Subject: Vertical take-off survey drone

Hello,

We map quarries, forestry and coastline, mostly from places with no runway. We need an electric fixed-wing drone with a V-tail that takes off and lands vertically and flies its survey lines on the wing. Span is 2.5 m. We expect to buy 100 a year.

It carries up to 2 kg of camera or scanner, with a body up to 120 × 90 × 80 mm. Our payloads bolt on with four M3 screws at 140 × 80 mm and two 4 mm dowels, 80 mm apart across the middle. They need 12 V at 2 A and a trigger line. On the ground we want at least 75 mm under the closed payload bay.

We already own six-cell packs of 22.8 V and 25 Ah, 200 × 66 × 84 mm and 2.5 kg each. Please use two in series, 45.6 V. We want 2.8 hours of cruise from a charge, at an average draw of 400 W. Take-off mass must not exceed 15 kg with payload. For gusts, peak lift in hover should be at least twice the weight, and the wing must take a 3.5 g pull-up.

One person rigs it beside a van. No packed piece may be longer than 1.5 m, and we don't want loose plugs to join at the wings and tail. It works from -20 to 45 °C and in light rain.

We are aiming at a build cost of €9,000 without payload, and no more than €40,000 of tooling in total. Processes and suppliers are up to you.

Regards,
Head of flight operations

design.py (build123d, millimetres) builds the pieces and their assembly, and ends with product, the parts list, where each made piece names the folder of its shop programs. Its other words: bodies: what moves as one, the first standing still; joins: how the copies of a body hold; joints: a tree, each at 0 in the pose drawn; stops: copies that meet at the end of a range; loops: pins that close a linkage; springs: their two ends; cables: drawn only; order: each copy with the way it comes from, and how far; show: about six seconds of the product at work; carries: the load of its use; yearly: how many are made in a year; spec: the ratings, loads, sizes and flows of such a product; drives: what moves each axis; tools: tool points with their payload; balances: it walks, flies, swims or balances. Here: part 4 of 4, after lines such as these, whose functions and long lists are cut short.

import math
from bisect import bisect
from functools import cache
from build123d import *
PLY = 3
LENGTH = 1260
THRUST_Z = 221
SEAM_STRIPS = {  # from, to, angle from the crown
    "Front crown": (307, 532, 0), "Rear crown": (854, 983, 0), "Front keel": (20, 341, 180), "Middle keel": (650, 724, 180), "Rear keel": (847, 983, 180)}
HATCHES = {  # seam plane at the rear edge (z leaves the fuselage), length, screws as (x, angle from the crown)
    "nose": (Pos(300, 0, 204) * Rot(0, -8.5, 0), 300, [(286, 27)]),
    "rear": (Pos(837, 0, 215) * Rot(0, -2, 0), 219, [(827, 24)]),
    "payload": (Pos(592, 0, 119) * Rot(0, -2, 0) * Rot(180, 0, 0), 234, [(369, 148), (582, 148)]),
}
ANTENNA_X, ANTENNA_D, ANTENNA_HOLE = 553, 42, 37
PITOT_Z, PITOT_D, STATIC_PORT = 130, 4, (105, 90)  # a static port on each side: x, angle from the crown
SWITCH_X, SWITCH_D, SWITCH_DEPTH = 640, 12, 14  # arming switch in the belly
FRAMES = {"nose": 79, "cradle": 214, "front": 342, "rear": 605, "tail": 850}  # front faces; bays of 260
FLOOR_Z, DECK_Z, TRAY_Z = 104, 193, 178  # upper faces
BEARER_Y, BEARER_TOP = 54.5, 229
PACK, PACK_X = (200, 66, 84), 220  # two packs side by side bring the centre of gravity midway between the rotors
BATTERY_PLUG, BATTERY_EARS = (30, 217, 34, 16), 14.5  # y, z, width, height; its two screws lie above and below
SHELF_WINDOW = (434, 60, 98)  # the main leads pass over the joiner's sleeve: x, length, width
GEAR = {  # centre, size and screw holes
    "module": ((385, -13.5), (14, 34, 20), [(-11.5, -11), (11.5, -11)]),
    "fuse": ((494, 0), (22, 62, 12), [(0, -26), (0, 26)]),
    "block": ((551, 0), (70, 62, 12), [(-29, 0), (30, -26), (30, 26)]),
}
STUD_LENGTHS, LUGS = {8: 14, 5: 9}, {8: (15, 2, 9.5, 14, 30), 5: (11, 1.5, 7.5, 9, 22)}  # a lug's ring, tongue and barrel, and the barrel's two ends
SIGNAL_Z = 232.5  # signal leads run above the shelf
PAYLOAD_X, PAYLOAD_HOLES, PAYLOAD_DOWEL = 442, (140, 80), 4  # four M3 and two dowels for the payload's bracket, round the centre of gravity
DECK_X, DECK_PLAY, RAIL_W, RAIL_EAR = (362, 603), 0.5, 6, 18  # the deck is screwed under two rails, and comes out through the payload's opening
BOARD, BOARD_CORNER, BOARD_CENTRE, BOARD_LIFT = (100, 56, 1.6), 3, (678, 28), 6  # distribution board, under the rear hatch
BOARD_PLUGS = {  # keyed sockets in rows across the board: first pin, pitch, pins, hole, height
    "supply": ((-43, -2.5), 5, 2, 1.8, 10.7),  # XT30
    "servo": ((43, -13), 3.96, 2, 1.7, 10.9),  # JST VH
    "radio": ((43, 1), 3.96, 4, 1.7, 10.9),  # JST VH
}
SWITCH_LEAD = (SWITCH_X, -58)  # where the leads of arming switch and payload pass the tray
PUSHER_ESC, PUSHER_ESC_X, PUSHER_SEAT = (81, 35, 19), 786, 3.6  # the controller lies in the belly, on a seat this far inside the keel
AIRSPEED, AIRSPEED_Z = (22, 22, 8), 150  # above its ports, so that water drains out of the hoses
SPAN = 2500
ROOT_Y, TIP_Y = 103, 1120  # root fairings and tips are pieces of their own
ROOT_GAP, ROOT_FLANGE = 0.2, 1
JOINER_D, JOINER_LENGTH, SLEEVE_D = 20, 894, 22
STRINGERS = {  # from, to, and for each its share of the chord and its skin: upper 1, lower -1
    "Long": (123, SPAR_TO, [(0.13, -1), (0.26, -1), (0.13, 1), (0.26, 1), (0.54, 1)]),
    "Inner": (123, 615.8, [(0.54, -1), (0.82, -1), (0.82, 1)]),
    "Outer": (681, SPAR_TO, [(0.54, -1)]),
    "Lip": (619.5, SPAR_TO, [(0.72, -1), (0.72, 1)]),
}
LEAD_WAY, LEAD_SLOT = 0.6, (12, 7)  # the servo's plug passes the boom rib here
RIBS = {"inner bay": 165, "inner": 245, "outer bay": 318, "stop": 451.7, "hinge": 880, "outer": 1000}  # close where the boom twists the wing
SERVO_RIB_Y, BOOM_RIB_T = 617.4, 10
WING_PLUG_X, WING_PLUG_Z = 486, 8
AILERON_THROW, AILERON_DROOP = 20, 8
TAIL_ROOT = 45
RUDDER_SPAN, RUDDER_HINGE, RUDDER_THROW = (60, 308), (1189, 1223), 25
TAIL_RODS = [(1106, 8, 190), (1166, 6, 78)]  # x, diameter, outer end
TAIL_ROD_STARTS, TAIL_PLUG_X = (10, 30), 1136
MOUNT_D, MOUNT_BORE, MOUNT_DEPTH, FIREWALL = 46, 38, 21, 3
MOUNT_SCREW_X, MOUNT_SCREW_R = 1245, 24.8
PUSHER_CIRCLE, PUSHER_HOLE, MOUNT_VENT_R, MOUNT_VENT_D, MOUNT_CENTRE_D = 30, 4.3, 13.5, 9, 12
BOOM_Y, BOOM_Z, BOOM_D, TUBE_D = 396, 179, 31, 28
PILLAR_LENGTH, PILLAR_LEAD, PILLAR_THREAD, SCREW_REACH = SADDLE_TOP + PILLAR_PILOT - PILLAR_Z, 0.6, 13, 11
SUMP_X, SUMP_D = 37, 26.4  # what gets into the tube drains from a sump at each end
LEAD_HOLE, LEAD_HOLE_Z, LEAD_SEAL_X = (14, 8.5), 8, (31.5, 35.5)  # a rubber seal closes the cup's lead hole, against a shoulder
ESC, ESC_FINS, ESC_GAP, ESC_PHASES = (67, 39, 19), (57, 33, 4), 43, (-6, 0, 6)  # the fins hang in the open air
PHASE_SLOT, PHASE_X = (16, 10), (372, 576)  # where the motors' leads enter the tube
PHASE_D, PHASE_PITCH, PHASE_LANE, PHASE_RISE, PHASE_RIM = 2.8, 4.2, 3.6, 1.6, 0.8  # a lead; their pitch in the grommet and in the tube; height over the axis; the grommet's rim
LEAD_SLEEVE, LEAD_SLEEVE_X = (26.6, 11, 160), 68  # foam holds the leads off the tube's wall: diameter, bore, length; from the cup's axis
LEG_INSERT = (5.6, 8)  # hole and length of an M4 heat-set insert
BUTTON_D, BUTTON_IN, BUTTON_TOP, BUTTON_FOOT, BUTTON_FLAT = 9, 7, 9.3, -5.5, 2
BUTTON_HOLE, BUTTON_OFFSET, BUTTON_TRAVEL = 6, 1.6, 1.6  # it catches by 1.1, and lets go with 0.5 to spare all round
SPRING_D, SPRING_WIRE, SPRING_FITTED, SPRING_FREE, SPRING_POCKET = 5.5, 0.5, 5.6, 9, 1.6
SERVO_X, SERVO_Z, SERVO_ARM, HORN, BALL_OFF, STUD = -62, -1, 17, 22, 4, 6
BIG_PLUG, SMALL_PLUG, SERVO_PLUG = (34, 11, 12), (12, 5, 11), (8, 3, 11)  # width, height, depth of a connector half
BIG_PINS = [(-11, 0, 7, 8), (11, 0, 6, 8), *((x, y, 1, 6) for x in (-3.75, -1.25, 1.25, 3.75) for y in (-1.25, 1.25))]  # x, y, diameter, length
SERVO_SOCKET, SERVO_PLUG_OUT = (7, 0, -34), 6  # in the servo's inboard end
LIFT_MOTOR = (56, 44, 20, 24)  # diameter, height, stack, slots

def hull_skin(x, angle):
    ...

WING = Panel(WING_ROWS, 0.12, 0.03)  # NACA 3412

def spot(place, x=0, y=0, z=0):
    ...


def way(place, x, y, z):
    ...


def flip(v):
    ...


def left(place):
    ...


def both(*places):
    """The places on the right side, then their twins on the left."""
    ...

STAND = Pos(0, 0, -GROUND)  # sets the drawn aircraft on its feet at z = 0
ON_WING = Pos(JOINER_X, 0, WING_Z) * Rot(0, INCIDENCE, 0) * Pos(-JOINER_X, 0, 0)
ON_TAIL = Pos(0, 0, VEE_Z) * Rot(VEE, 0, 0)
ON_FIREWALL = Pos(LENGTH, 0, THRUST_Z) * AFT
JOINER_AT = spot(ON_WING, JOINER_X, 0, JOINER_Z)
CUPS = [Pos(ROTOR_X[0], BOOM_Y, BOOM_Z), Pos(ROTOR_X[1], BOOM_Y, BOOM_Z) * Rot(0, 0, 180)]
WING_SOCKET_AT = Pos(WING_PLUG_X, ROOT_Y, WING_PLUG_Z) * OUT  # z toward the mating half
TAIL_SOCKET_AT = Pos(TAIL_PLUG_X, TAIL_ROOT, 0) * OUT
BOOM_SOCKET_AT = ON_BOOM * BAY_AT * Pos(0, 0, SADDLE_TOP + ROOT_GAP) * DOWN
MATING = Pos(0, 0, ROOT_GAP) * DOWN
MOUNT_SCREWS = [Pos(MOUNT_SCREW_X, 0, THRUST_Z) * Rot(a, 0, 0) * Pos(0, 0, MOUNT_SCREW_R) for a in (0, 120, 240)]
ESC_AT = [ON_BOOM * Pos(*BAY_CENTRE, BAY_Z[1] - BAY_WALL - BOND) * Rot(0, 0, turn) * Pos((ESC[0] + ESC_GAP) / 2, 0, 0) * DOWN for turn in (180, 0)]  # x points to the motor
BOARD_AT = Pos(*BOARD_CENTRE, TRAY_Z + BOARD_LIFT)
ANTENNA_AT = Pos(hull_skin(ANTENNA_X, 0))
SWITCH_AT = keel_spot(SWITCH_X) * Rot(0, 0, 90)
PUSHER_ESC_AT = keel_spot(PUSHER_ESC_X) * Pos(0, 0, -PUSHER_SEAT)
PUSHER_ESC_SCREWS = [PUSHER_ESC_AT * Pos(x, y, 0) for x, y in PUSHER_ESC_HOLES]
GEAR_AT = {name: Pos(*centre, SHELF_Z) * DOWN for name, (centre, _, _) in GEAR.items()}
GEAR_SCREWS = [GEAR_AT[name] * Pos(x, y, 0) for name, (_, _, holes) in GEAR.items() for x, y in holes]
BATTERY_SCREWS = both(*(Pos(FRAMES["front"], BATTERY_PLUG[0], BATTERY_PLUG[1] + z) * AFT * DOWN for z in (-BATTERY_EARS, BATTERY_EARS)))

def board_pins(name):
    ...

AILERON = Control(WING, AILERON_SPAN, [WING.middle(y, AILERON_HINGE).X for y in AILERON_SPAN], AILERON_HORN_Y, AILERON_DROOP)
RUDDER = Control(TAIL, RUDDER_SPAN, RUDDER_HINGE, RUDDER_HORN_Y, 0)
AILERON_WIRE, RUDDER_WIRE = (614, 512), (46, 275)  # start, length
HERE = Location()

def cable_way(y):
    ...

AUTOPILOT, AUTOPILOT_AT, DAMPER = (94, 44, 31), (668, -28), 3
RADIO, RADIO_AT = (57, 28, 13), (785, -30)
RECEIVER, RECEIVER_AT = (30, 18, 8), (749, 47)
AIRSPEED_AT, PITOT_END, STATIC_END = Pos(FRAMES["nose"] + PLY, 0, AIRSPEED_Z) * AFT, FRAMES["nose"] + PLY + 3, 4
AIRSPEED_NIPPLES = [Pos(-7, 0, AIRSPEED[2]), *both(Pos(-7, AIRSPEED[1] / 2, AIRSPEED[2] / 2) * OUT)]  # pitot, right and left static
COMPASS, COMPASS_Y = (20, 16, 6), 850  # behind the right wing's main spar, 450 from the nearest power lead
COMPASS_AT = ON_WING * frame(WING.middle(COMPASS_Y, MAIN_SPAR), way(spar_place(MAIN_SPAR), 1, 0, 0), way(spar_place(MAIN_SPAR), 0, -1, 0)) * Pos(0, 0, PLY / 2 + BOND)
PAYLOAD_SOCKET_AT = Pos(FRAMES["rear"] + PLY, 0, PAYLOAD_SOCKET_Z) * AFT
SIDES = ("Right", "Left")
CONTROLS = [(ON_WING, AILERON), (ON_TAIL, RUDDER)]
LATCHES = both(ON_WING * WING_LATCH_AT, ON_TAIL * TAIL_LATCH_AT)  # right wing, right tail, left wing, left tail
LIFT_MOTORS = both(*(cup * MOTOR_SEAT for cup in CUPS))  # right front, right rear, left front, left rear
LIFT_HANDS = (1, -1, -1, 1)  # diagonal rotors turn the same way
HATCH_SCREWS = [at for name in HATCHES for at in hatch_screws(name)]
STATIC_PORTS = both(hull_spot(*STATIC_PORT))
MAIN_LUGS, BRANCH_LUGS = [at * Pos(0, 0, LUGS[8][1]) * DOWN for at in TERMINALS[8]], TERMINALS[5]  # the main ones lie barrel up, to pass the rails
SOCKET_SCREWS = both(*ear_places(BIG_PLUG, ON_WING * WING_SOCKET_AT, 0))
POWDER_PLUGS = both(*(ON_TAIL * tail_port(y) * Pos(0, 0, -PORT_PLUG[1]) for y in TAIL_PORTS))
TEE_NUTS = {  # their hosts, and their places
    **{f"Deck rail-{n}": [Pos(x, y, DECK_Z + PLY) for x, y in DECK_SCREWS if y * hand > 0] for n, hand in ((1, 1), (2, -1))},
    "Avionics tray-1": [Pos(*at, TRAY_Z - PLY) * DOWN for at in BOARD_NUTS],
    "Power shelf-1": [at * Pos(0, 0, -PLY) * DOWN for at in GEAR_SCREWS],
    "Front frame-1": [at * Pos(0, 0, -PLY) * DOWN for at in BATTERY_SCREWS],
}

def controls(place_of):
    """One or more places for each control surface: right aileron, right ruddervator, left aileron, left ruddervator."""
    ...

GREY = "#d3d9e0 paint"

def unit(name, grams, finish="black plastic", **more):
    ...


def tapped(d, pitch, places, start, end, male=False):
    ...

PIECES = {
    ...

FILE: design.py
    "Telemetry radio": unit("telemetry radio 868 MHz with dipole, 12 V 4 W", 30), "Control receiver": unit("radio control receiver 2.4 GHz, 5 V", 8),
    "Satellite receiver": unit("GNSS receiver with patch antenna, 5 V", 20), "Compass": unit("three-axis magnetometer on CAN, 5 V", 4),
    "Airspeed sensor": unit("digital airspeed sensor with one pitot and two static barbs, 5 V", 5), "Static port": unit("static port 4 mm, barbed for hose 4 x 2", 0.5, GREY),
    "Pitot": unit("pitot port 4 mm, barbed for hose 4 x 2", 2, "aluminium"), "Arming switch": unit("lit push-button arming switch 12 mm", 6, "#c0281e plastic"),
    "Grommet": unit("cable grommet for a 9 mm hole, 7 bore", 0.2, "black rubber", material="rubber EPDM"),
    "Payload socket": unit("payload socket, 12 V 2 A, with trigger and data pins", 6), "Board spacer": unit("nylon spacer 6 x 3.2 x 6", 0.1, "white plastic"),
    **{name: {"bought": size, "finish": "stainless steel"} for name, size in {
        "Hatch screw, patch lock": "ISO7380 M3x6", "Long boom screw, patch lock": "ISO7380 M4x35", "Short boom screw, patch lock": "ISO7380 M4x20",
        "Mount screw, thread lock": "ISO7380 M3x6", "Leg screw, thread lock": "ISO4762 M4x12", "Leg washer": "ISO7089 M4",
        "Pusher screw, thread lock": "ISO4762 M4x8", "Motor screw, thread lock": "ISO4762 M3x12", "Propeller screw, thread lock": "ISO4762 M3x12",
        "Board screw, thread lock": "ISO7380 M3x12", "Propeller washer": "ISO7089 M8", "Propeller nut": "ISO7040 M8",
        "Deck screw, patch lock": "ISO7380 M3x8", "Harness screw, thread lock": "ISO7380 M3x8", "Controller screw, thread lock": "ISO7380 M3x6",
        "Main nut": "ISO7040 M8", "Branch nut": "ISO7040 M5",
        **dict.fromkeys(("Servo screw", "Plug screw", "Socket screw", "Cover screw"), "TAPPING 2.2x6.5"), "Pushrod nut": "ISO4032 M2", "Stud nut, thread lock": "ISO4032 M2"}.items()},
    "Hatch insert": {"bought": "INSERT M3x5"}, "Controller insert": {"bought": "INSERT M3x5"},
    "Boom insert": unit("heat-set insert M4 x 8, 6.3 over its knurl, for a 5.6 hole", 1, "brass", material="brass C360", threads=tapped(4, 0.7, [HERE], 0, -LEG_INSERT[1])),
}
PIECES["Boom pillar"]["threads"] = tapped(4, 0.7, [HERE], PILLAR_LENGTH, PILLAR_LENGTH - PILLAR_THREAD)
PIECES["Motor mount"]["threads"] = tapped(3, 0.5, [ON_FIREWALL.inverse() * at for at in MOUNT_SCREWS], MOUNT_D / 2 - MOUNT_SCREW_R, MOUNT_BORE / 2 - MOUNT_SCREW_R)

BODIES, JOINS, JOINTS, STOPS, LOOPS, SPRINGS, DRIVES, CABLES = {"fuselage": []}, [], [], [], [], [], [], []
X, Y, Z = Vector(1, 0, 0), Vector(0, 1, 0), Vector(0, 0, 1)


def standing(point):
    """A point of the drawing, where it lies with the aircraft on its feet."""
    return list(spot(STAND, *point))


def named(piece, *numbers):
    return [f"{piece}-{n}" for n in numbers]


def join(kind, piece, *others):
    JOINS.extend([piece, other, kind] for other in others)


def joint(name, kind, on, copies_, at, axis, **more):
    """A joint, and the body of the same name that it moves."""
    BODIES[name] = copies_
    JOINTS.append({"name": name, "type": kind, "on": on, "moves": name, "at": standing(at), "axis": list(axis), **more})


def put(names, direction=None, travel=60, **more):
    names = [names] if isinstance(names, str) else names
    return {"put": names, **({"from": list(direction), "travel": travel} if direction else {}), **more}


def group(name, steps_, direction, travel, **more):
    return [{"group": name, "steps": steps_}, put("@" + name, direction, travel, **more)]


def pressed(number):
    return {f"Latch button-{number}": list(way(LATCHES[number - 1], 0, 0, 0.1 - BUTTON_TRAVEL))}


def latch(number, on, host, pin_host):
    """Button, spring and bush in their host. Gives the steps that fit them."""
    at = LATCHES[number - 1]
    button, spring, bush, pin = (f"Latch {part}-{number}" for part in ("button", "spring", "bush", "pin"))
    name = ("right wing", "right tail", "left wing", "left tail")[number - 1] + " latch"
    joint(name, "slide", on, [button], spot(at, BUTTON_IN), way(at, 0, 0, -1), range=[0, BUTTON_TRAVEL])
    STOPS.extend({"joint": name, "at": end, "between": [button, bush]} for end in (0, BUTTON_TRAVEL))
    top = BUTTON_FOOT + SPRING_POCKET
    SPRINGS.append({"copy": spring, "from": [on, standing(spot(at, BUTTON_IN, 0, top - SPRING_FITTED))], "to": [name, standing(spot(at, BUTTON_IN, 0, top))]})
    join("glue", bush, host)
    join("glue", pin, pin_host)
    return [put(spring, way(at, 0, 0, 1), 30), put(button, way(at, 0, 0, 1), 30), put(bush, way(at, -1, 0, 0), 20)]


def servo_drive(number, name, on, surface, throw):
    """Servo, arm, pushrod and surface as a four-bar. Gives the copies that stay with the panel, and the steps that fit them."""
    control, k = CONTROLS[(number - 1) % 2][1], number - 1
    place, output, seat = (controls(lambda c: [getattr(c, part)])[k] for part in ("place", "output", "seat"))
    balls = controls(lambda c: c.links)[2 * k:2 * k + 2]
    studs, links, nuts, stud_nuts = (named(piece, 2 * k + 1, 2 * k + 2) for piece in ("Ball stud", "Ball link", "Pushrod nut", "Stud nut, thread lock"))
    servo, arm, plug, cover, pushrod = (f"{piece}-{number}" for piece in ("Servo", "Servo arm", "Servo plug", "Servo cover", "Pushrod"))
    screws, axis = named("Servo screw", *range(4 * k + 1, 4 * k + 5)), way(place, 0, 1, 0)
    joint(name, "hinge", on, [surface, studs[1], stud_nuts[1]], place.position, axis, range=[-throw - control.droop, throw - control.droop])
    joint(name + " servo", "hinge", on, [arm, studs[0], stud_nuts[0]], output.position, axis)
    joint(name + " pushrod", "hinge", name + " servo", [pushrod, *links, *nuts], balls[0].position, axis)  # both ends are ball joints
    LOOPS.append({"between": [name + " pushrod", name], "at": standing(balls[1].position), "axis": list(axis)})
    DRIVES.append({"joint": name, "by": [servo, arm], "rated": round(0.5 * HORN / SERVO_ARM, 2), "peak": round(0.8 * HORN / SERVO_ARM, 2), "speed": 350})
    join("press", servo, plug)  # its lead has a loop that lets the servo come out of its bay; the loop is left off
    down = way(place, 0, 0, -1)
    return [servo, plug, cover, *screws], [
        *group(name + " servo", [put([servo, arm]), put(plug, way(output, 0, 0, -1), 12)], down, 40), put(screws[:2], down, 30), put(cover, down, 40), put(screws[2:], way(seat, 0, 0, -1), 30),
        *group(name + " linkage", [put(pushrod), *(put(end, way(ball, -1, 0, 0), 25) for ball, nut, link, stud in zip(balls, nuts, links, studs) for end in (nut, [link, stud]))],
               way(output, 0, 0, 1), STUD + 2), put(stud_nuts, way(output, 0, 0, -1), STUD)]


def boom(k, side, hand):
    """One boom with its leg, controllers and motors. Gives its fixed copies and the steps that build it."""
    n, pair, four, saddle = k + 1, (2 * k + 1, 2 * k + 2), range(4 * k + 1, 4 * k + 5), f"{side} saddle-1"
    tube_, leg, sole, cover, plug = f"Boom tube-{n}", f"Leg-{n}", f"Sole-{n}", f"Controller cover-{n}", f"Power plug-{pair[1]}"
    pillars, controllers, plug_screws = named("Boom pillar", *pair), named("Lift controller", *pair), named("Plug screw", 6 * k + 3, 6 * k + 4)
    inserts, washers, leg_screws, cover_screws = (named(piece, *four) for piece in ("Boom insert", "Leg washer", "Leg screw, thread lock", "Cover screw"))
    fixed = [saddle, tube_, leg, sole, cover, plug, *pillars, *controllers, *plug_screws, *inserts, *washers, *leg_screws, *cover_screws]
    join("glue", saddle, tube_, *pillars)
    join("glue", saddle, *controllers)  # on foam tape, above their cover
    join("press", saddle, *inserts)  # all inserts are knurled and set hot
    join("glue", leg, sole)
    steps_ = [put(saddle), put(inserts, -Z, 20), put(tube_, -X, 545), put(pillars, -Z, 50)]
    for number, outward in zip(pair, (-X, X)):
        arm, plate, motor, bell = (f"{piece}-{number}" for piece in ("Boom arm", "Motor plate", "Lift stator", "Lift rotor"))
        bushes, screws = (named(piece, *range(4 * number - 3, 4 * number + 1)) for piece in ("Motor bush", "Motor screw, thread lock"))
        grommet, sleeve, seal = (f"{piece}-{number}" for piece in ("Phase grommet", "Lead sleeve", "Lead seal"))
        turn = LIFT_HANDS[number - 1]
        blades = f"Propeller {'CCW' if turn > 0 else 'CW'}-{n}"
        name = f"{side.lower()} {'front' if outward.X < 0 else 'rear'} rotor"
        joint(name, "hinge", f"{side.lower()} wing", [bell, blades, *named("Propeller screw, thread lock", 2 * number - 1, 2 * number)], spot(LIFT_MOTORS[number - 1], z=20), Z * turn)
        DRIVES.append({"joint": name, "by": [motor, bell], "rated": 1.3, "peak": 2.0, "speed": 60000})
        join("glue", arm, tube_, plate, *bushes)
        join("press", tube_, grommet, sleeve)
        join("press", arm, seal)
        fixed += [arm, plate, motor, *bushes, *screws, grommet, sleeve, seal]
        steps_ += [put(sleeve, outward, 190), put(arm, outward, 190), put(plate, Z, 30), put(bushes, -Z, 25), put(seal, path=[list(outward * 10), list(Z * 30)]),
                   put([motor, bell], Z, 30), put(screws, -Z, 40), put(grommet, path=[list(Y * -hand * 14), list(Z * -40)])]
    # the controllers go in with their plug already wired to them, and the motors' leads are plugged into their ends
    return fixed, [*steps_, put([*controllers, plug], -Z, 50), put(plug_screws, -Z, 40), put(cover, path=[list(Z * -5), list(Y * -hand * 12), list(Z * -30)]),
                   put(cover_screws, -Z, 30), *group(f"{side} leg", [put(leg), put(sole, -Z, 10)], -Z, 30), put(washers, -Z, 20), put(leg_screws, -Z, 30)]


def wing(k, side, hand):
    """One wing with its boom. Gives the steps that build it."""
    n, name = k + 1, f"{side.lower()} wing"
    up, out = way(ON_WING, 0, 0, 1), Y * hand
    upper, lower, root, hardpoint, servo_rib, tip, aileron = (f"{side} {piece}-1" for piece in (
        "upper skin", "lower skin", "root rib", "boom rib", "servo rib", "wing tip", "aileron"))
    ribs = [f"{piece.capitalize()} rib-{n}" for piece in RIBS] + [hardpoint, servo_rib]
    webs, caps = [f"Main spar web-{n}", f"Rear spar web-{n}"], named("Spar cap", 2 * k + 1, 2 * k + 2)
    sleeve, pin, wire_, plug, socket = f"Wing sleeve-{n}", f"Anti-twist pin-{n}", f"Aileron wire-{n}", f"Power plug-{2 * k + 1}", f"Power socket-{2 * k + 2}"
    buffer, nose, edge, crush_sleeves = f"Joiner buffer-{n}", f"Nose tube-{n}", f"Edge tube-{n}", [f"Long crush sleeve-{n}", f"Short crush sleeve-{n}"]
    plug_screws, compass = named("Plug screw", 6 * k + 1, 6 * k + 2), ["Compass-1"] if hand > 0 else []
    strips = [[f"{kind} stringer-{k * len(places) + j + 1}" for kind, (_, _, places) in STRINGERS.items() for j, place in enumerate(places) if place[1] == on]
              for on in (-1, 1)]
    screws = [f"Long boom screw, patch lock-{n}", f"Short boom screw, patch lock-{n}"]
    joint(name, "slide", "fuselage", [], JOINER_AT + out * ROOT_Y, out, range=[0, JOINER_LENGTH / 2 - ROOT_Y + 10], comes_out=True,
          after={name + " latch": BUTTON_TRAVEL}, holds_by=[f"Latch pin-{2 * k + 1}", f"Latch button-{2 * k + 1}"])
    latch_steps = latch(2 * k + 1, name, root, f"{side} root fairing-1")
    servo_copies, servo_steps = servo_drive(2 * k + 1, f"{side.lower()} aileron", name, aileron, AILERON_THROW)
    boom_copies, boom_steps = boom(k, side, hand)
    BODIES[name] += [upper, lower, root, tip, *ribs, *webs, *caps, sleeve, buffer, pin, wire_, plug, socket, *screws, *servo_copies, *boom_copies,
                     nose, edge, *strips[0], *strips[1], *crush_sleeves, *plug_screws, *compass, f"Latch spring-{2 * k + 1}", f"Latch bush-{2 * k + 1}"]
    for skin, cap, its_strips in zip((lower, upper), caps, strips):
        join("glue", skin, root, tip, *ribs, cap, webs[1], nose, edge, *its_strips)
    join("glue", upper, lower)
    for web in webs:
        join("glue", web, root, *ribs)
    join("glue", webs[0], *caps, *compass)
    join("glue", sleeve, root, *ribs[:3], hardpoint)
    join("glue", buffer, f"Stop rib-{n}")
    join("glue", root, pin)
    join("glue", hardpoint, socket, *crush_sleeves)
    join("glue", wire_, servo_rib)
    return [put(lower), put([caps[0], nose, edge, *strips[0]], up, 40), put([root, *ribs], up, 60), put(webs, up, 60), *(put(part, X, 10) for part in compass),
            put([caps[1], *strips[1]], up, 40), put(buffer, -out, 10), put(sleeve, -out, 360), put(crush_sleeves, Z, 40),
            put([pin, plug], -out, 40), put(plug_screws, -out, 30), put(socket, -Z, 30), put(upper, up, 60), *latch_steps, put(aileron, X, 70),
            put(f"Latch pin-{2 * k + 1}", -out, 30, aside=pressed(2 * k + 1)),  # it is set and bonded in the fairing with the wing in place, and stays there
            put(wire_, way((ON_WING * AILERON.place if hand > 0 else left(ON_WING * AILERON.place)), 0, hand, 0), 530), put(tip, out, 30), *servo_steps,
            *group(f"{side} boom", boom_steps, -Z, 60), put(screws, Z, 50)]


def tail(k, side, hand):
    """One tail panel. Gives the steps that build it."""
    n, name, place = k + 1, f"{side.lower()} tail", both(ON_TAIL)[k]
    out, panel, surface = way(place, 0, hand, 0), f"{side} tail-1", f"{side} ruddervator-1"
    roots, plug_screws = [f"Tail spar-{n}", f"Tail pin-{n}", f"Tail plug-{n}", f"Latch pin-{2 * n}"], named("Plug screw", 6 * k + 5, 6 * k + 6)
    joint(name, "slide", "fuselage", [], spot(place, TAIL_RODS[0][0], hand * TAIL_ROOT), out, range=[0, TAIL_ROOT], comes_out=True,
          after={name + " latch": BUTTON_TRAVEL}, holds_by=[f"Latch pin-{2 * n}", f"Latch button-{2 * n}"])
    servo_copies, servo_steps = servo_drive(2 * n, f"{side.lower()} ruddervator", name, surface, RUDDER_THROW)
    discs = named("Powder plug", 3 * k + 1, 3 * k + 2, 3 * k + 3)
    BODIES[name] += [panel, *roots, *plug_screws, *discs, f"Ruddervator wire-{n}", *servo_copies]
    join("glue", panel, *roots[:2], *discs, f"Ruddervator wire-{n}")
    hinge = both(ON_TAIL * RUDDER.wire(RUDDER_WIRE[0]))[k]
    return [put(panel), *each("Powder plug", POWDER_PLUGS[3 * k:3 * k + 3], first=3 * k + 1), put(surface, path=[list(way(hinge, 9, 0, 0)), list(X * 60)]), put(f"Ruddervator wire-{n}", way(hinge, 0, 0, -1), 290), put(roots, -out, 160),
            put(plug_screws, -out, 30), *servo_steps]


SHELLS, FRAME_COPIES = named("Right shell", 1) + named("Left shell", 1), [f"{name.title()} frame-1" for name in FRAMES]
COAMINGS, BEARERS = [f"{name.title()} coaming-1" for name in HATCHES], named("Wing bearer", 1, 2)
HATCH_NUMBERS = {"nose": (1, 2), "rear": (3, 4), "payload": (5, 6, 7, 8)}
ON_TRAY = ["Damping pad-1", "Telemetry radio-1", "Control receiver-1"]
RAILS, LONGERONS = named("Deck rail", 1, 2), named("Longeron", 1, 2)

TEE_HOSTS = [host for host, places in TEE_NUTS.items() for _ in places]
TEES = {host: [f"Tee nut-{k + 1}" for k, on in enumerate(TEE_HOSTS) if on == host] for host in TEE_NUTS}
STRIPS, TAIL_SLEEVES = [f"{name} strip-1" for name in SEAM_STRIPS], named("Tail spar sleeve", 1, 2) + named("Tail pin sleeve", 1, 2)
join("glue", *SHELLS)
for shell_, port_ in zip(SHELLS, named("Static port", 1, 2)):
    join("glue", shell_, *FRAME_COPIES, *COAMINGS, *STRIPS, port_, "Avionics tray-1", "Controller frame-1", "Tail cone-1", "Antenna cover-1",
         "Arming switch-1")  # the switch is held by its own nut
join("glue", "Battery floor-1", "Nose frame-1", "Cradle frame-1", "Front frame-1")
for bearer_, rail_, longeron_ in zip(BEARERS, RAILS, LONGERONS):
    join("glue", bearer_, "Front frame-1", "Rear frame-1", "Power shelf-1", rail_)
    join("glue", longeron_, "Rear frame-1", "Tail frame-1", "Rear coaming-1")
for host_, nuts_ in TEES.items():
    join("press", host_, *nuts_)  # their prongs bite into the wood
join("glue", "Avionics tray-1", "Rear frame-1", "Tail frame-1")
join("glue", "Avionics tray-1", *ON_TRAY)  # the small boxed electronics lie on foam tape and peel off
join("glue", "Centre sleeve-1", *BEARERS, *(f"{side} root fairing-1" for side in SIDES))
join("press", "Controller frame-1", *named("Controller insert", 1, 2, 3, 4))
join("press", "Motor mount-1", "Grommet-1")
join("glue", "Tail cone-1", "Ventral fin-1", *named("Tail socket", 1, 2), *TAIL_SLEEVES)
for pair_ in (("Ventral fin-1", "Fin shoe-1"), ("Damping pad-1", "Autopilot-1"), ("Rear coaming-1", "Hatch gasket-1"), ("Rear frame-1", "Payload socket-1"),
              ("Antenna cover-1", "Satellite receiver-1"), ("Nose frame-1", "Pitot-1"), ("Nose frame-1", "Airspeed sensor-1"),
              ("Nose hatch-1", "Nose tongue-1"), ("Rear hatch-1", "Rear tongue-1"),
              *((f"{side} root fairing-1", other) for k, side in enumerate(SIDES) for other in (SHELLS[k], f"Anti-twist sleeve-{k + 1}"))):
    join("glue", *pair_)
for name_, numbers_ in HATCH_NUMBERS.items():
    join("press", f"{name_.title()} coaming-1", *named("Hatch insert", *numbers_))
for strap_ in named("Battery strap", 1, 2):
    join("tie", strap_, *named("Battery", 1, 2), "Battery floor-1")  # drawn tight and closed by its hooks
joint("pusher", "hinge", "fuselage", ["Pusher rotor-1", "Pusher propeller-1", "Propeller washer-1", "Propeller nut-1"], spot(ON_FIREWALL, z=25), -X)
DRIVES.append({"joint": "pusher", "by": ["Pusher stator-1", "Pusher rotor-1"], "rated": 1.5, "peak": 2.5, "speed": 50000})


def each(piece, places, direction=(0, 0, 1), travel=20, first=1):
    return [put(f"{piece}-{first + k}", way(at, *direction), travel) for k, at in enumerate(places)]


def swung(name, lid, front, angle):
    """The hatch lifts at its rear about its front edge, and then its tongue draws out."""
    edge = hull_skin(front, 0)
    draw = (hull_skin(front + 10, 0) - edge).normalized()
    return group(lid, [put(f"{lid}-1"), put(f"{name.title()} tongue-1", -Z, 20)], None, 0, path=[list(draw * 9), list(Z * 80)],
                 turn={"at": standing(edge), "axis": [0, -1, 0], "angle": angle})


def from_bay(names, drop=0, aside=(0, 0, 0)):
    """Up through the payload's opening, with a step aside where something is in the way."""
    return put(names, path=[[0, 0, -drop], list(aside), [0, 0, -150]]) if drop else put(names, -Z, 150)


POWER_STEPS = [  # all of it goes in, and comes out again, with the fuselage closed
    from_bay(["Power module-1", "Main fuse-1"]), from_bay("Fuse block-1", 60, -X * 10), from_bay(named("Harness screw, thread lock", *range(1, len(GEAR_SCREWS) + 1))),
    from_bay("Main lug-3", 14.5, -Y * 18), from_bay("Main lug-4", 14.5, Y * 18), from_bay(named("Main lug", 1, 2) + named("Branch lug", 1, 2, 3, 4)),
    from_bay(named("Branch lug", 5, 6), 40, -X * 25), from_bay(named("Main nut", 1, 2, 3, 4) + named("Branch nut", *range(1, 7))),
    put("Wing deck-1", path=[list(way(Rot(0, -30, 0), -40, 0, 0)), list(Z * -120)], turn={"at": standing((DECK_X[1], 0, DECK_Z)), "axis": [0, -1, 0], "angle": 30}),
    from_bay(named("Deck screw, patch lock", *range(1, 7))),
]
ORDER = [
    put("Front frame-1"), put(TEES["Front frame-1"], X, 20), put("Battery floor-1", -X, 20), put("Cradle frame-1", -Z, 20), put("Nose frame-1", -X, 20), put(BEARERS, X, 20),
    put(RAILS[0], -Y, 20), put(RAILS[1], Y, 20), put(TEES[RAILS[0]] + TEES[RAILS[1]], Z, 20), put("Power shelf-1", Z, 20), put(TEES["Power shelf-1"], Z, 20),
    put("Rear frame-1", X, 20), put("Payload socket-1", X, 20), put("Avionics tray-1", X, 20), put(TEES["Avionics tray-1"], -Z, 20), put("Tail frame-1", X, 20),
    put(LONGERONS[0], Y, 20), put(LONGERONS[1], -Y, 20), put(ON_TRAY, Z), put(COAMINGS[1], Z, 50),
    put(named("Battery connector", 1, 2), -X, 30), *each("Harness screw, thread lock", BATTERY_SCREWS, first=len(GEAR_SCREWS) + 1),
    put("Airspeed sensor-1", X, 20), put(STRIPS[0], Z, 20), put(STRIPS[2::2], -Z, 20), put(SHELLS[0], Y, 110),
    put([*COAMINGS[::2], *STRIPS[1::2], "Controller frame-1", "Tail cone-1"], -Y, 220), put(SHELLS[1], -Y, 110), put("Pitot-1", -X, 100), *each("Static port", STATIC_PORTS),
    put("Arming switch-1", way(SWITCH_AT, 0, 0, 1), 30),
    put(named("Board spacer", 1, 2, 3, 4), Z, 15), put("Distribution board-1", path=[[0, 0, 8], [15, -BOARD_CENTRE[1], 0], [0, 0, 80]]),
    put(named("Board screw, thread lock", 1, 2, 3, 4), Z, 20),
    put("Autopilot-1", path=[[15, 0, 0], [0, 0, 90]]), *each("Hatch insert", HATCH_SCREWS), put("Hatch gasket-1", Z, 50),
    *each("Controller insert", PUSHER_ESC_SCREWS), *each("Pusher controller", [PUSHER_ESC_AT], travel=40), *each("Controller screw, thread lock", PUSHER_ESC_SCREWS),
    put("Centre sleeve-1", Y, 220), put("Right root fairing-1", Y), put("Left root fairing-1", -Y),
    put(["Power socket-1", "Anti-twist sleeve-1"], Y, 30), put(["Power socket-3", "Anti-twist sleeve-2"], -Y, 30), *each("Socket screw", SOCKET_SCREWS), *POWER_STEPS,
    *group("antenna", [put("Antenna cover-1"), put("Satellite receiver-1", -Z, 20)], Z, 30), put("Ventral fin-1", -Z, 30), put("Fin shoe-1", Vector(0.3, 0, -1).normalized(), 20),
    *(step for piece in ("Tail socket", "Tail spar sleeve", "Tail pin sleeve") for step in each(piece, both(ON_TAIL * TAIL_SOCKET_AT), travel=45)),
    *latch(2, "fuselage", "Tail cone-1", "Right tail-1"), *latch(4, "fuselage", "Tail cone-1", "Left tail-1"),
    *group("pusher drive", [put("Motor mount-1"), put("Grommet-1", -X, 25), put(["Pusher stator-1", "Pusher rotor-1"], X, 20),
                            put(named("Pusher screw, thread lock", 1, 2, 3, 4), -X, 40)], X, 40),
    *each("Mount screw, thread lock", MOUNT_SCREWS),
    *(put(f"Battery-{n}", way(Rot(0, 25, 0), -1, 0, 0), 300, turn={"at": standing((PACK_X + PACK[0] / 2, 0, FLOOR_Z + PACK[2] / 2)), "axis": [0, 1, 0], "angle": 25}) for n in (1, 2)),
    put(named("Battery strap", 1, 2), in_place="threaded"),
    *swung("nose", "Nose hatch", 18, 2), *swung("rear", "Rear hatch", 617, 1.5), put("Payload cover-1", -Z, 40),
    *each("Hatch screw, patch lock", HATCH_SCREWS), put("Joiner-1", Y, 560),
]
for k_, (side_, hand_) in enumerate(zip(SIDES, (1, -1))):
    ORDER += group(f"{side_} wing", wing(k_, side_, hand_), Y * hand_, 380)
    ORDER += group(f"{side_} tail", tail(k_, side_, hand_), way(both(ON_TAIL)[k_], 0, hand_, 0), 60, aside=pressed(2 * k_ + 2))
ORDER += [put(named("Propeller CCW", 1, 2) + named("Propeller CW", 1, 2), Z, 30), put(named("Propeller screw, thread lock", *range(1, 9)), Z, 30),
          put("Pusher propeller-1", X, 40), put("Propeller washer-1", X, 30), put("Propeller nut-1", X, 30)]


# Supply rails, and what each one feeds:
#   45.6 V (52.2 full), 65 A in hover, 280 A for seconds (four lift motors at 55 A and the pusher at 60 A): two packs in series through the 300 A fuse,
#   anti-spark plugs (the isolator; 350 A at peak), power module (400 A at peak) and fuse block; 6 AWG. All power wire is thin-walled, for 200 C,
#   and ends in crimped lugs that are bolted to the fuse holders from the payload bay, with the deck off. Battery and root sockets unscrew, and draw out
#   with their leads. A short in one branch opens only that branch's fuse.
#     Each wing, 33 A in hover, 110 A for seconds: 100 A fuse, 8 AWG pair, root and boom connectors (120 A, 200 A at peak), two 60 A controllers,
#     three 12 AWG phases with bullet plugs to each motor, through a grommet, a foam sleeve in the boom's tube, and a seal in the cup.
#     Pusher, held to the motor's 60 A by its controller: 70 A fuse, 10 AWG pair, three 12 AWG phases down the tail cone. The motor's index sensor
#     has its own lead, by which the controller parks the propeller level for take-off and landing.
#     Distribution board, 1.5 A: 5 A fuse, XT30 plug, surge clamp, and a switch that parts the converters from the rail above 57 V.
#   7.4 V, 4 A, from the board's first converter, by a plug: the autopilot's servo rail, and from there the four servos by their three-core leads and plugs.
#   12 V, 2.5 A, from the board's second converter, by a plug: telemetry radio and payload socket, which has a trigger and data lead from the autopilot too.
#   5.3 V, 3 A, from the power module, behind the second 5 A fuse: autopilot, and through it the satellite receiver, compass, airspeed sensor, control receiver and arming switch.
#   The autopilot's outputs reach the controllers and servos in the multi-core leads; the arming switch and the radio's stop command cut them all.
# All leads are tied to the frames; the ties are left off
RED, BLACK, WHITE = "#b0201c rubber", "black rubber", "#d8d8d0 rubber"


def lead(d, finish, body, *corners, twin=None):
    """A cable through corners that are rounded to three diameters. twin: the body that carries its mirror image."""
    corners = [Vector(c) for c in corners]
    ways = [(b - a).normalized() for a, b in zip(corners, corners[1:])]
    points = [(corners[0], ways[0])]
    for corner, before, after in zip(corners[1:], ways, ways[1:]):
        back = max(3.1 * d * math.tan(math.radians(before.get_angle(after)) / 2), d)
        points += [(corner - before * back, before), (corner + after * back, after)]
    points.append((corners[-1], ways[-1]))
    points = [p for p, q in zip(points, points[1:]) if (p[0] - q[0]).length > 1 or p is points[0]] + points[-1:]
    for on, place in ((body, Vector), (twin, flip))[:2 if twin else 1]:
        CABLES.append({"d": d, "finish": finish, "through": [[on, [round(v, 2) for v in standing(place(p))], [round(v, 3) for v in place(w)]] for p, w in points]})


def board_plug(name, pin):
    """Where a lead leaves one of the board's plugs."""
    return spot(BOARD_AT, *board_pins(name)[pin], BOARD[2] + BOARD_PLUGS[name][4])


def level_at(point, z):
    return Vector(point.X, point.Y, z)


def lug_mouth(d, place, out=0):
    """Where a lead leaves its lug, or a point further out."""
    return spot(place, LUGS[d][4] + out, 0, LUGS[d][2] / 2)


def controller_plug(x, y, out=0):
    """On top of the pusher controller's case, or a point further up."""
    return spot(PUSHER_ESC_AT, x, -y, -PUSHER_ESC[2] - out)


def power_cables():
    y, z = BATTERY_PLUG[:2]
    front, back, top, pin = FRAMES["front"] - 22, FRAMES["front"] + 10, FLOOR_Z + PACK[2], BATTERY_PLUG[2] / 4
    module, (block_x, block_y, _) = GEAR["module"][0][0] + GEAR["module"][1][0] / 2, spot(GEAR_AT["block"], *(size / 2 for size in GEAR["block"][1]))
    rise, over = SHELF_WINDOW[0] - 32, lambda at, height=BEARER_TOP: (SHELF_WINDOW[0], at, height)
    for finish, offset in ((RED, pin), (BLACK, -pin)):
        for at in (y + offset, -y + offset):
            lead(6.4, finish, "fuselage", (255, at, top), (255, at, z), (front, at, z))
    for finish, hand, at in zip((BLACK, RED), (1, -1), MAIN_LUGS[:2]):  # the packs in series
        end = lug_mouth(8, at)
        lead(6.4, finish, "fuselage", (back, hand * (y - pin), z), (rise, end.Y, z), over(end.Y), lug_mouth(8, at, 6.5), end)
    for finish, hand, at in zip((RED, BLACK), (1, -1), MAIN_LUGS[2:]):
        turn = lug_mouth(8, at, 7.5)
        lead(6.4, finish, "fuselage", (back, hand * (y + pin), z), (rise, hand * (y + pin), z), over(hand * 42), (462, turn.Y, turn.Z), turn, lug_mouth(8, at))
    for pole, finish in enumerate((RED, BLACK)):
        start, end, lane = lug_mouth(5, BRANCH_LUGS[2 * pole]), spot(ON_WING * WING_SOCKET_AT, BIG_PINS[pole][0], 0, -BIG_PLUG[2]), 68 + 6 * pole
        lead(5, finish, "fuselage", start, (start.X, lane, start.Z), (end.X, lane, end.Z), end, twin="fuselage")
        start, at = lug_mouth(5, BRANCH_LUGS[4 + pole]), 7 - 4 * pole
        lead(3.5, finish, "fuselage", start, start + X * 6, (630, at, 211), (752, at, 211), controller_plug(-28, at, 20), controller_plug(-28, at))
        at = -26 - 2.5 * pole
        lead(1.6, finish, "fuselage", (530 + 3 * pole, block_y, 223), (530 + 3 * pole, -37 - 2.5 * pole, 223), (476, -37 - 2.5 * pole, 223), (458, at, 220), over(at, 227),
             (rise + 3, at, 214), (module, at, 214))
        end = board_plug("supply", 1 - pole)
        lead(1.6, finish, "fuselage", (block_x, 17 - 3 * pole, 219), (612, 17 - 3 * pole, 219), level_at(end, 210), end)
        start, rail = board_plug("servo", pole), Vector(AUTOPILOT_AT[0] + 32 - 3 * pole, -15, TRAY_Z + DAMPER + 13)
        lead(1.6, finish, "fuselage", start, level_at(start, 203 + 2.5 * pole), level_at(rail, 203 + 2.5 * pole), rail)
        start, end = board_plug("radio", pole), Vector(RADIO_AT[0] - RADIO[0] / 2, -28 + 4 * pole, 186)
        lead(1.6, finish, "fuselage", start, level_at(start, 217 + 2.5 * pole), (730 + 3 * pole, -8, 217 + 2.5 * pole), end - X * 14, end)
        start, end, at = board_plug("radio", 2 + pole), spot(PAYLOAD_SOCKET_AT, 0, 3 * pole, 4), 22 + 3 * pole
        lead(1.6, finish, "fuselage", start, level_at(start, 205), (752, at, 205), (752, at, 166), (640, end.Y, end.Z), end)
    for k, (dy, dz) in enumerate(((-1.6, 0.9), (0, -1.8), (1.6, 0.9))):
        at, vent = 4 * k - 4, THRUST_Z - MOUNT_VENT_R + dz
        lead(3, BLACK, "fuselage", controller_plug(30, at), controller_plug(30, at, 11), (870, at, 157), (980, at, 185), (1170, at, 200), (1220, dy, vent), (LENGTH + 8.5, dy, vent))
    index = THRUST_Z - MOUNT_CENTRE_D / 2 + 1.5
    lead(2, WHITE, "fuselage", controller_plug(22, 0), controller_plug(22, 0, 18), (870, 0, 163), (980, 0, 192), (1180, 0, 204.5), (1225, 0, index), (LENGTH, 0, index))


def signal_cables():
    rear, side, level = AUTOPILOT_AT[0] + AUTOPILOT[0] / 2, AUTOPILOT_AT[1] - AUTOPILOT[1] / 2, TRAY_Z + DAMPER + 14
    port = lambda dx, dy: Vector(AUTOPILOT_AT[0] - 32 + dx, AUTOPILOT_AT[1] + dy, level - 1)  # in the sockets on the autopilot's top
    to_autopilot = lambda dx, dy, z: [level_at(port(dx, dy), z), port(dx, dy)]
    end = spot(ON_WING * WING_SOCKET_AT, 0, 0, -BIG_PLUG[2])
    root = lambda hand: [(x, hand * y, z) for x, y, z in (end, (end.X, end.Y - 6, end.Z), (end.X, 74, 202.5), (580, 74, 202.5), (580, 37, 208))]
    lead(3, WHITE, "fuselage", *root(1), (614, 37, 208), (622, 22, 229), *to_autopilot(3, 13, 226))
    lead(3, WHITE, "fuselage", *root(-1), (612, -37, 210), *to_autopilot(0, -13, 212))
    lead(2.5, WHITE, "fuselage", spot(ANTENNA_AT, 0, -14, -10), (ANTENNA_X, -14, SIGNAL_Z - 0.5), (600, -26, SIGNAL_Z - 0.5), *to_autopilot(3, 0, 228))
    start = spot(GEAR_AT["module"], GEAR["module"][1][0] / 2, -13, 12)
    lead(2.5, WHITE, "fuselage", start, start + X * 12, (428, -3, SIGNAL_Z), (600, -3, SIGNAL_Z), *to_autopilot(-3, 13, 222))
    sensor = lambda up, y, x: spot(AIRSPEED_AT, -up, y, x)
    lead(2, WHITE, "fuselage", sensor(AIRSPEED[0] / 2, 0, 4), sensor(35, 0, 4), (130, 0, 203), (320, 0, SIGNAL_Z), (365, 0, SIGNAL_Z), (400, -21, SIGNAL_Z + 2),
         (540, -21, SIGNAL_Z + 2), (600, -30, SIGNAL_Z - 1), *to_autopilot(-3, 0, 220))
    pitot, static = (AIRSPEED_AT * at for at in AIRSPEED_NIPPLES[:2])
    lead(4, "clear", "fuselage", (PITOT_END, 0, PITOT_Z), (113, 0, PITOT_Z), (113, 0, pitot.position.Z), pitot.position)  # pitot hose
    lead(4, "clear", "fuselage", *(spot(STATIC_PORTS[0], z=-STATIC_END - out) for out in (0, 16)), spot(static, z=17), static.position, twin="fuselage")  # static hoses
    lead(2, WHITE, "fuselage", (rear, -38, 188), (RADIO_AT[0] - RADIO[0] / 2, -38, 186))
    lead(2, WHITE, "fuselage", (rear, -10, 187), (728, -10, 187), (750, -4, 187), controller_plug(-34, -4, 20), controller_plug(-34, -4))
    lead(2, WHITE, "fuselage", (rear, -13, 183), (740, -13, 183), (740, RECEIVER_AT[1] - RECEIVER[1] / 2, 183))
    x, y = SWITCH_LEAD
    lead(2, WHITE, "fuselage", (x + 2, side, 188), (x + 2, y, 188), (x + 2, y, 160), spot(SWITCH_AT, z=-30), spot(SWITCH_AT, z=-SWITCH_DEPTH))
    end = spot(PAYLOAD_SOCKET_AT, 0, -3, 4)
    lead(2, WHITE, "fuselage", (x - 2, side, 188), (x - 2, y, 188), (x - 2, y, 160), end + X * 14, end)
    for hand, place in zip((1, -1), both(ON_TAIL)):
        at = -10 + 2 * hand
        lead(2, WHITE, "fuselage", (rear, at - 5, level), (750, at, 196), (870, at, 200), (1060, 6 * hand, 204), (1116, 6 * hand, 204),
             spot(place, TAIL_PLUG_X, 12 * hand), spot(place, TAIL_PLUG_X, hand * (TAIL_ROOT - SMALL_PLUG[2])))


def wing_cables():
    both_wings = dict(twin="left wing")
    plug = lambda dx: spot(ON_WING, WING_PLUG_X + dx, ROOT_Y + ROOT_GAP + BIG_PLUG[2], WING_PLUG_Z)
    way_at = lambda y, dx=0, dz=0: spot(ON_WING, *(cable_way(y) + Vector(dx, 0, dz)))
    socket = lambda dx, z: spot(BOOM_SOCKET_AT, -BIG_PLUG[0] / 2, dx, z)
    first, second, last = RIBS["inner bay"], RIBS["inner"], RIBS["outer bay"]
    inboard = lambda start, dx, dz: [plug(start), way_at(first + 12, start + 3), way_at(first + 40, (start + 3 + dx) / 2, dz), way_at(second - 12, dx)]
    for finish, (start, *_), dx, end in zip((RED, BLACK), BIG_PINS, (-12, -6.5), (-2.8, 2.8)):
        lead(5, finish, "right wing", *inboard(start, dx, -2), way_at(last + 3, dx + 1), socket(end, -9.5), **both_wings)
    side = spot(BOOM_SOCKET_AT, -8, BIG_PLUG[1] / 2, -10.5)
    lead(2, WHITE, "right wing", *inboard(-3, 3, 4.5), way_at(last + 6, 3), side + Vector(9, -12, 0), side + X * 9, side, **both_wings)
    slot = lambda dx: spot(ON_WING, *(WING.middle(BOOM_Y, LEAD_WAY) + Vector(dx, 0, 0)))
    outward = lambda dx: [*inboard(1.5 + dx, 11 + dx, 4.5), way_at(last + 6, 11 + dx), slot(dx) - Y * 25, slot(dx) + Y * 12, way_at(RIBS["stop"] - 8, 11 + dx)]
    servo_plug = lambda servo, out: spot(servo * Pos(SERVO_SOCKET), z=-SERVO_PLUG_OUT - out)
    lead(2, WHITE, "right wing", *outward(1.5), way_at(RIBS["stop"] + 20, 11), servo_plug(ON_WING * AILERON.servo, 30) + Z * 5, servo_plug(ON_WING * AILERON.servo, 0),
         **both_wings)
    lead(2, WHITE, "right wing", *outward(-1.5), way_at(RIBS["stop"] + 20, 7), way_at(SERVO_RIB_Y - 10, -10, 1), way_at(SERVO_RIB_Y + 25, -10, 5), way_at(700, -10, 5),
         spot(COMPASS_AT, -COMPASS[0] / 2 - 20, 0, 3), spot(COMPASS_AT, -COMPASS[0] / 2, 0, 3))
    for cup, esc, slot_x, toward in zip(CUPS, ESC_AT, PHASE_X, (-1, 1)):
        for d, finish, y in ((3, RED, BIG_PINS[0][0]), (3, BLACK, BIG_PINS[1][0]), (2, WHITE, 0)):
            start = spot(BOOM_SOCKET_AT * MATING, y, 0, 2 - BIG_PLUG[2]) + X * toward * BIG_PLUG[1] / 2
            lead(d, finish, "right wing", start, start + Vector(toward * (ESC_GAP - BIG_PLUG[1]) / 2, 0, -2), **both_wings)
        for k, y in zip((-1, 0, 1), ESC_PHASES):
            start, turn, level = spot(esc, ESC[0] / 2 - 1, 0, 9) + Y * y, slot_x - toward * k * PHASE_PITCH, BOOM_Z + PHASE_RISE
            along = [spot(cup, x, 0, z) + Y * k * PHASE_LANE for x, z in ((LEAD_SLEEVE_X, 0), (SUMP_X + 3, LEAD_HOLE_Z), (LIFT_MOTOR[0] / 2 - 4, LEAD_HOLE_Z))]
            lead(PHASE_D, BLACK, "right wing", start, (turn, start.Y, level), (turn, BOOM_Y + k * PHASE_LANE, level), *along, **both_wings)
    servo = ON_TAIL * RUDDER.servo
    lead(2, WHITE, "right tail", spot(ON_TAIL, TAIL_PLUG_X, TAIL_ROOT + ROOT_GAP + SMALL_PLUG[2]), spot(ON_TAIL, TAIL_PLUG_X, 68), servo_plug(servo, 9), servo_plug(servo, 0),
         twin="left tail")


power_cables()
signal_cables()
wing_cables()
ROTORS = [j["name"] for j in JOINTS if j["name"].endswith("rotor")]
UP, LEVEL = -AILERON_THROW - AILERON_DROOP, -AILERON_DROOP

product = {
    "name": "V-tail VTOL fixed-wing drone",
    "yearly": 100,
    "pieces": PIECES,
    "bodies": BODIES,
    "joins": JOINS,
    "joints": JOINTS,
    "stops": STOPS,
    "loops": LOOPS,
    "springs": SPRINGS,
    "drives": DRIVES,
    "cables": CABLES,
    "order": ORDER,
    "balances": True,  # it flies; on the ground it stands on its legs and fin
    "carries": [{"on": ["Wing deck-1"], "newtons": 20}],
    "tools": [{"on": "Wing deck-1", "at": standing((PAYLOAD_X, 0, DECK_Z - PLY)), "payload_kg": 2}],
    "show": [
        {"move": {**dict.fromkeys(ROTORS, 1080), "right aileron": LEVEL, "left aileron": LEVEL}, "seconds": 1.5, "steady": True},
        {"move": {**dict.fromkeys(ROTORS, 1800), "pusher": 720, "right ruddervator": -RUDDER_THROW, "left ruddervator": -RUDDER_THROW}, "seconds": 1, "steady": True},
        {"move": {"pusher": 1620, "right aileron": UP, "left aileron": LEVEL + AILERON_THROW, "right ruddervator": RUDDER_THROW}, "seconds": 1.2, "steady": True},
        {"move": {"pusher": 2520, "right aileron": LEVEL + AILERON_THROW, "left aileron": UP, "right ruddervator": -RUDDER_THROW, "left ruddervator": RUDDER_THROW},
         "seconds": 1.2, "steady": True},
        {"move": {**dict.fromkeys(ROTORS, 2880), "pusher": 2880, "right aileron": 0, "left aileron": 0, "right ruddervator": 0, "left ruddervator": 0},
         "seconds": 1.5, "steady": True},
    ],
    # In formed and sintered plastics the structure weighs about 4.9 kg
    "spec": {"grams": 11400, "size": [None, SPAN, None], "volts": 45.6, "watts": 400, "run_hours": 2.8, "use": "vehicle, outdoor", "celsius": [-20, 45],
             "loads": [*({"on": stator_, "newtons": 83, "way": [0, 0, 1]} for stator_ in named("Lift stator", 1, 2, 3, 4)),  # peak thrusts
                       {"on": "Pusher stator-1", "newtons": 85, "way": [-1, 0, 0]}]},
}
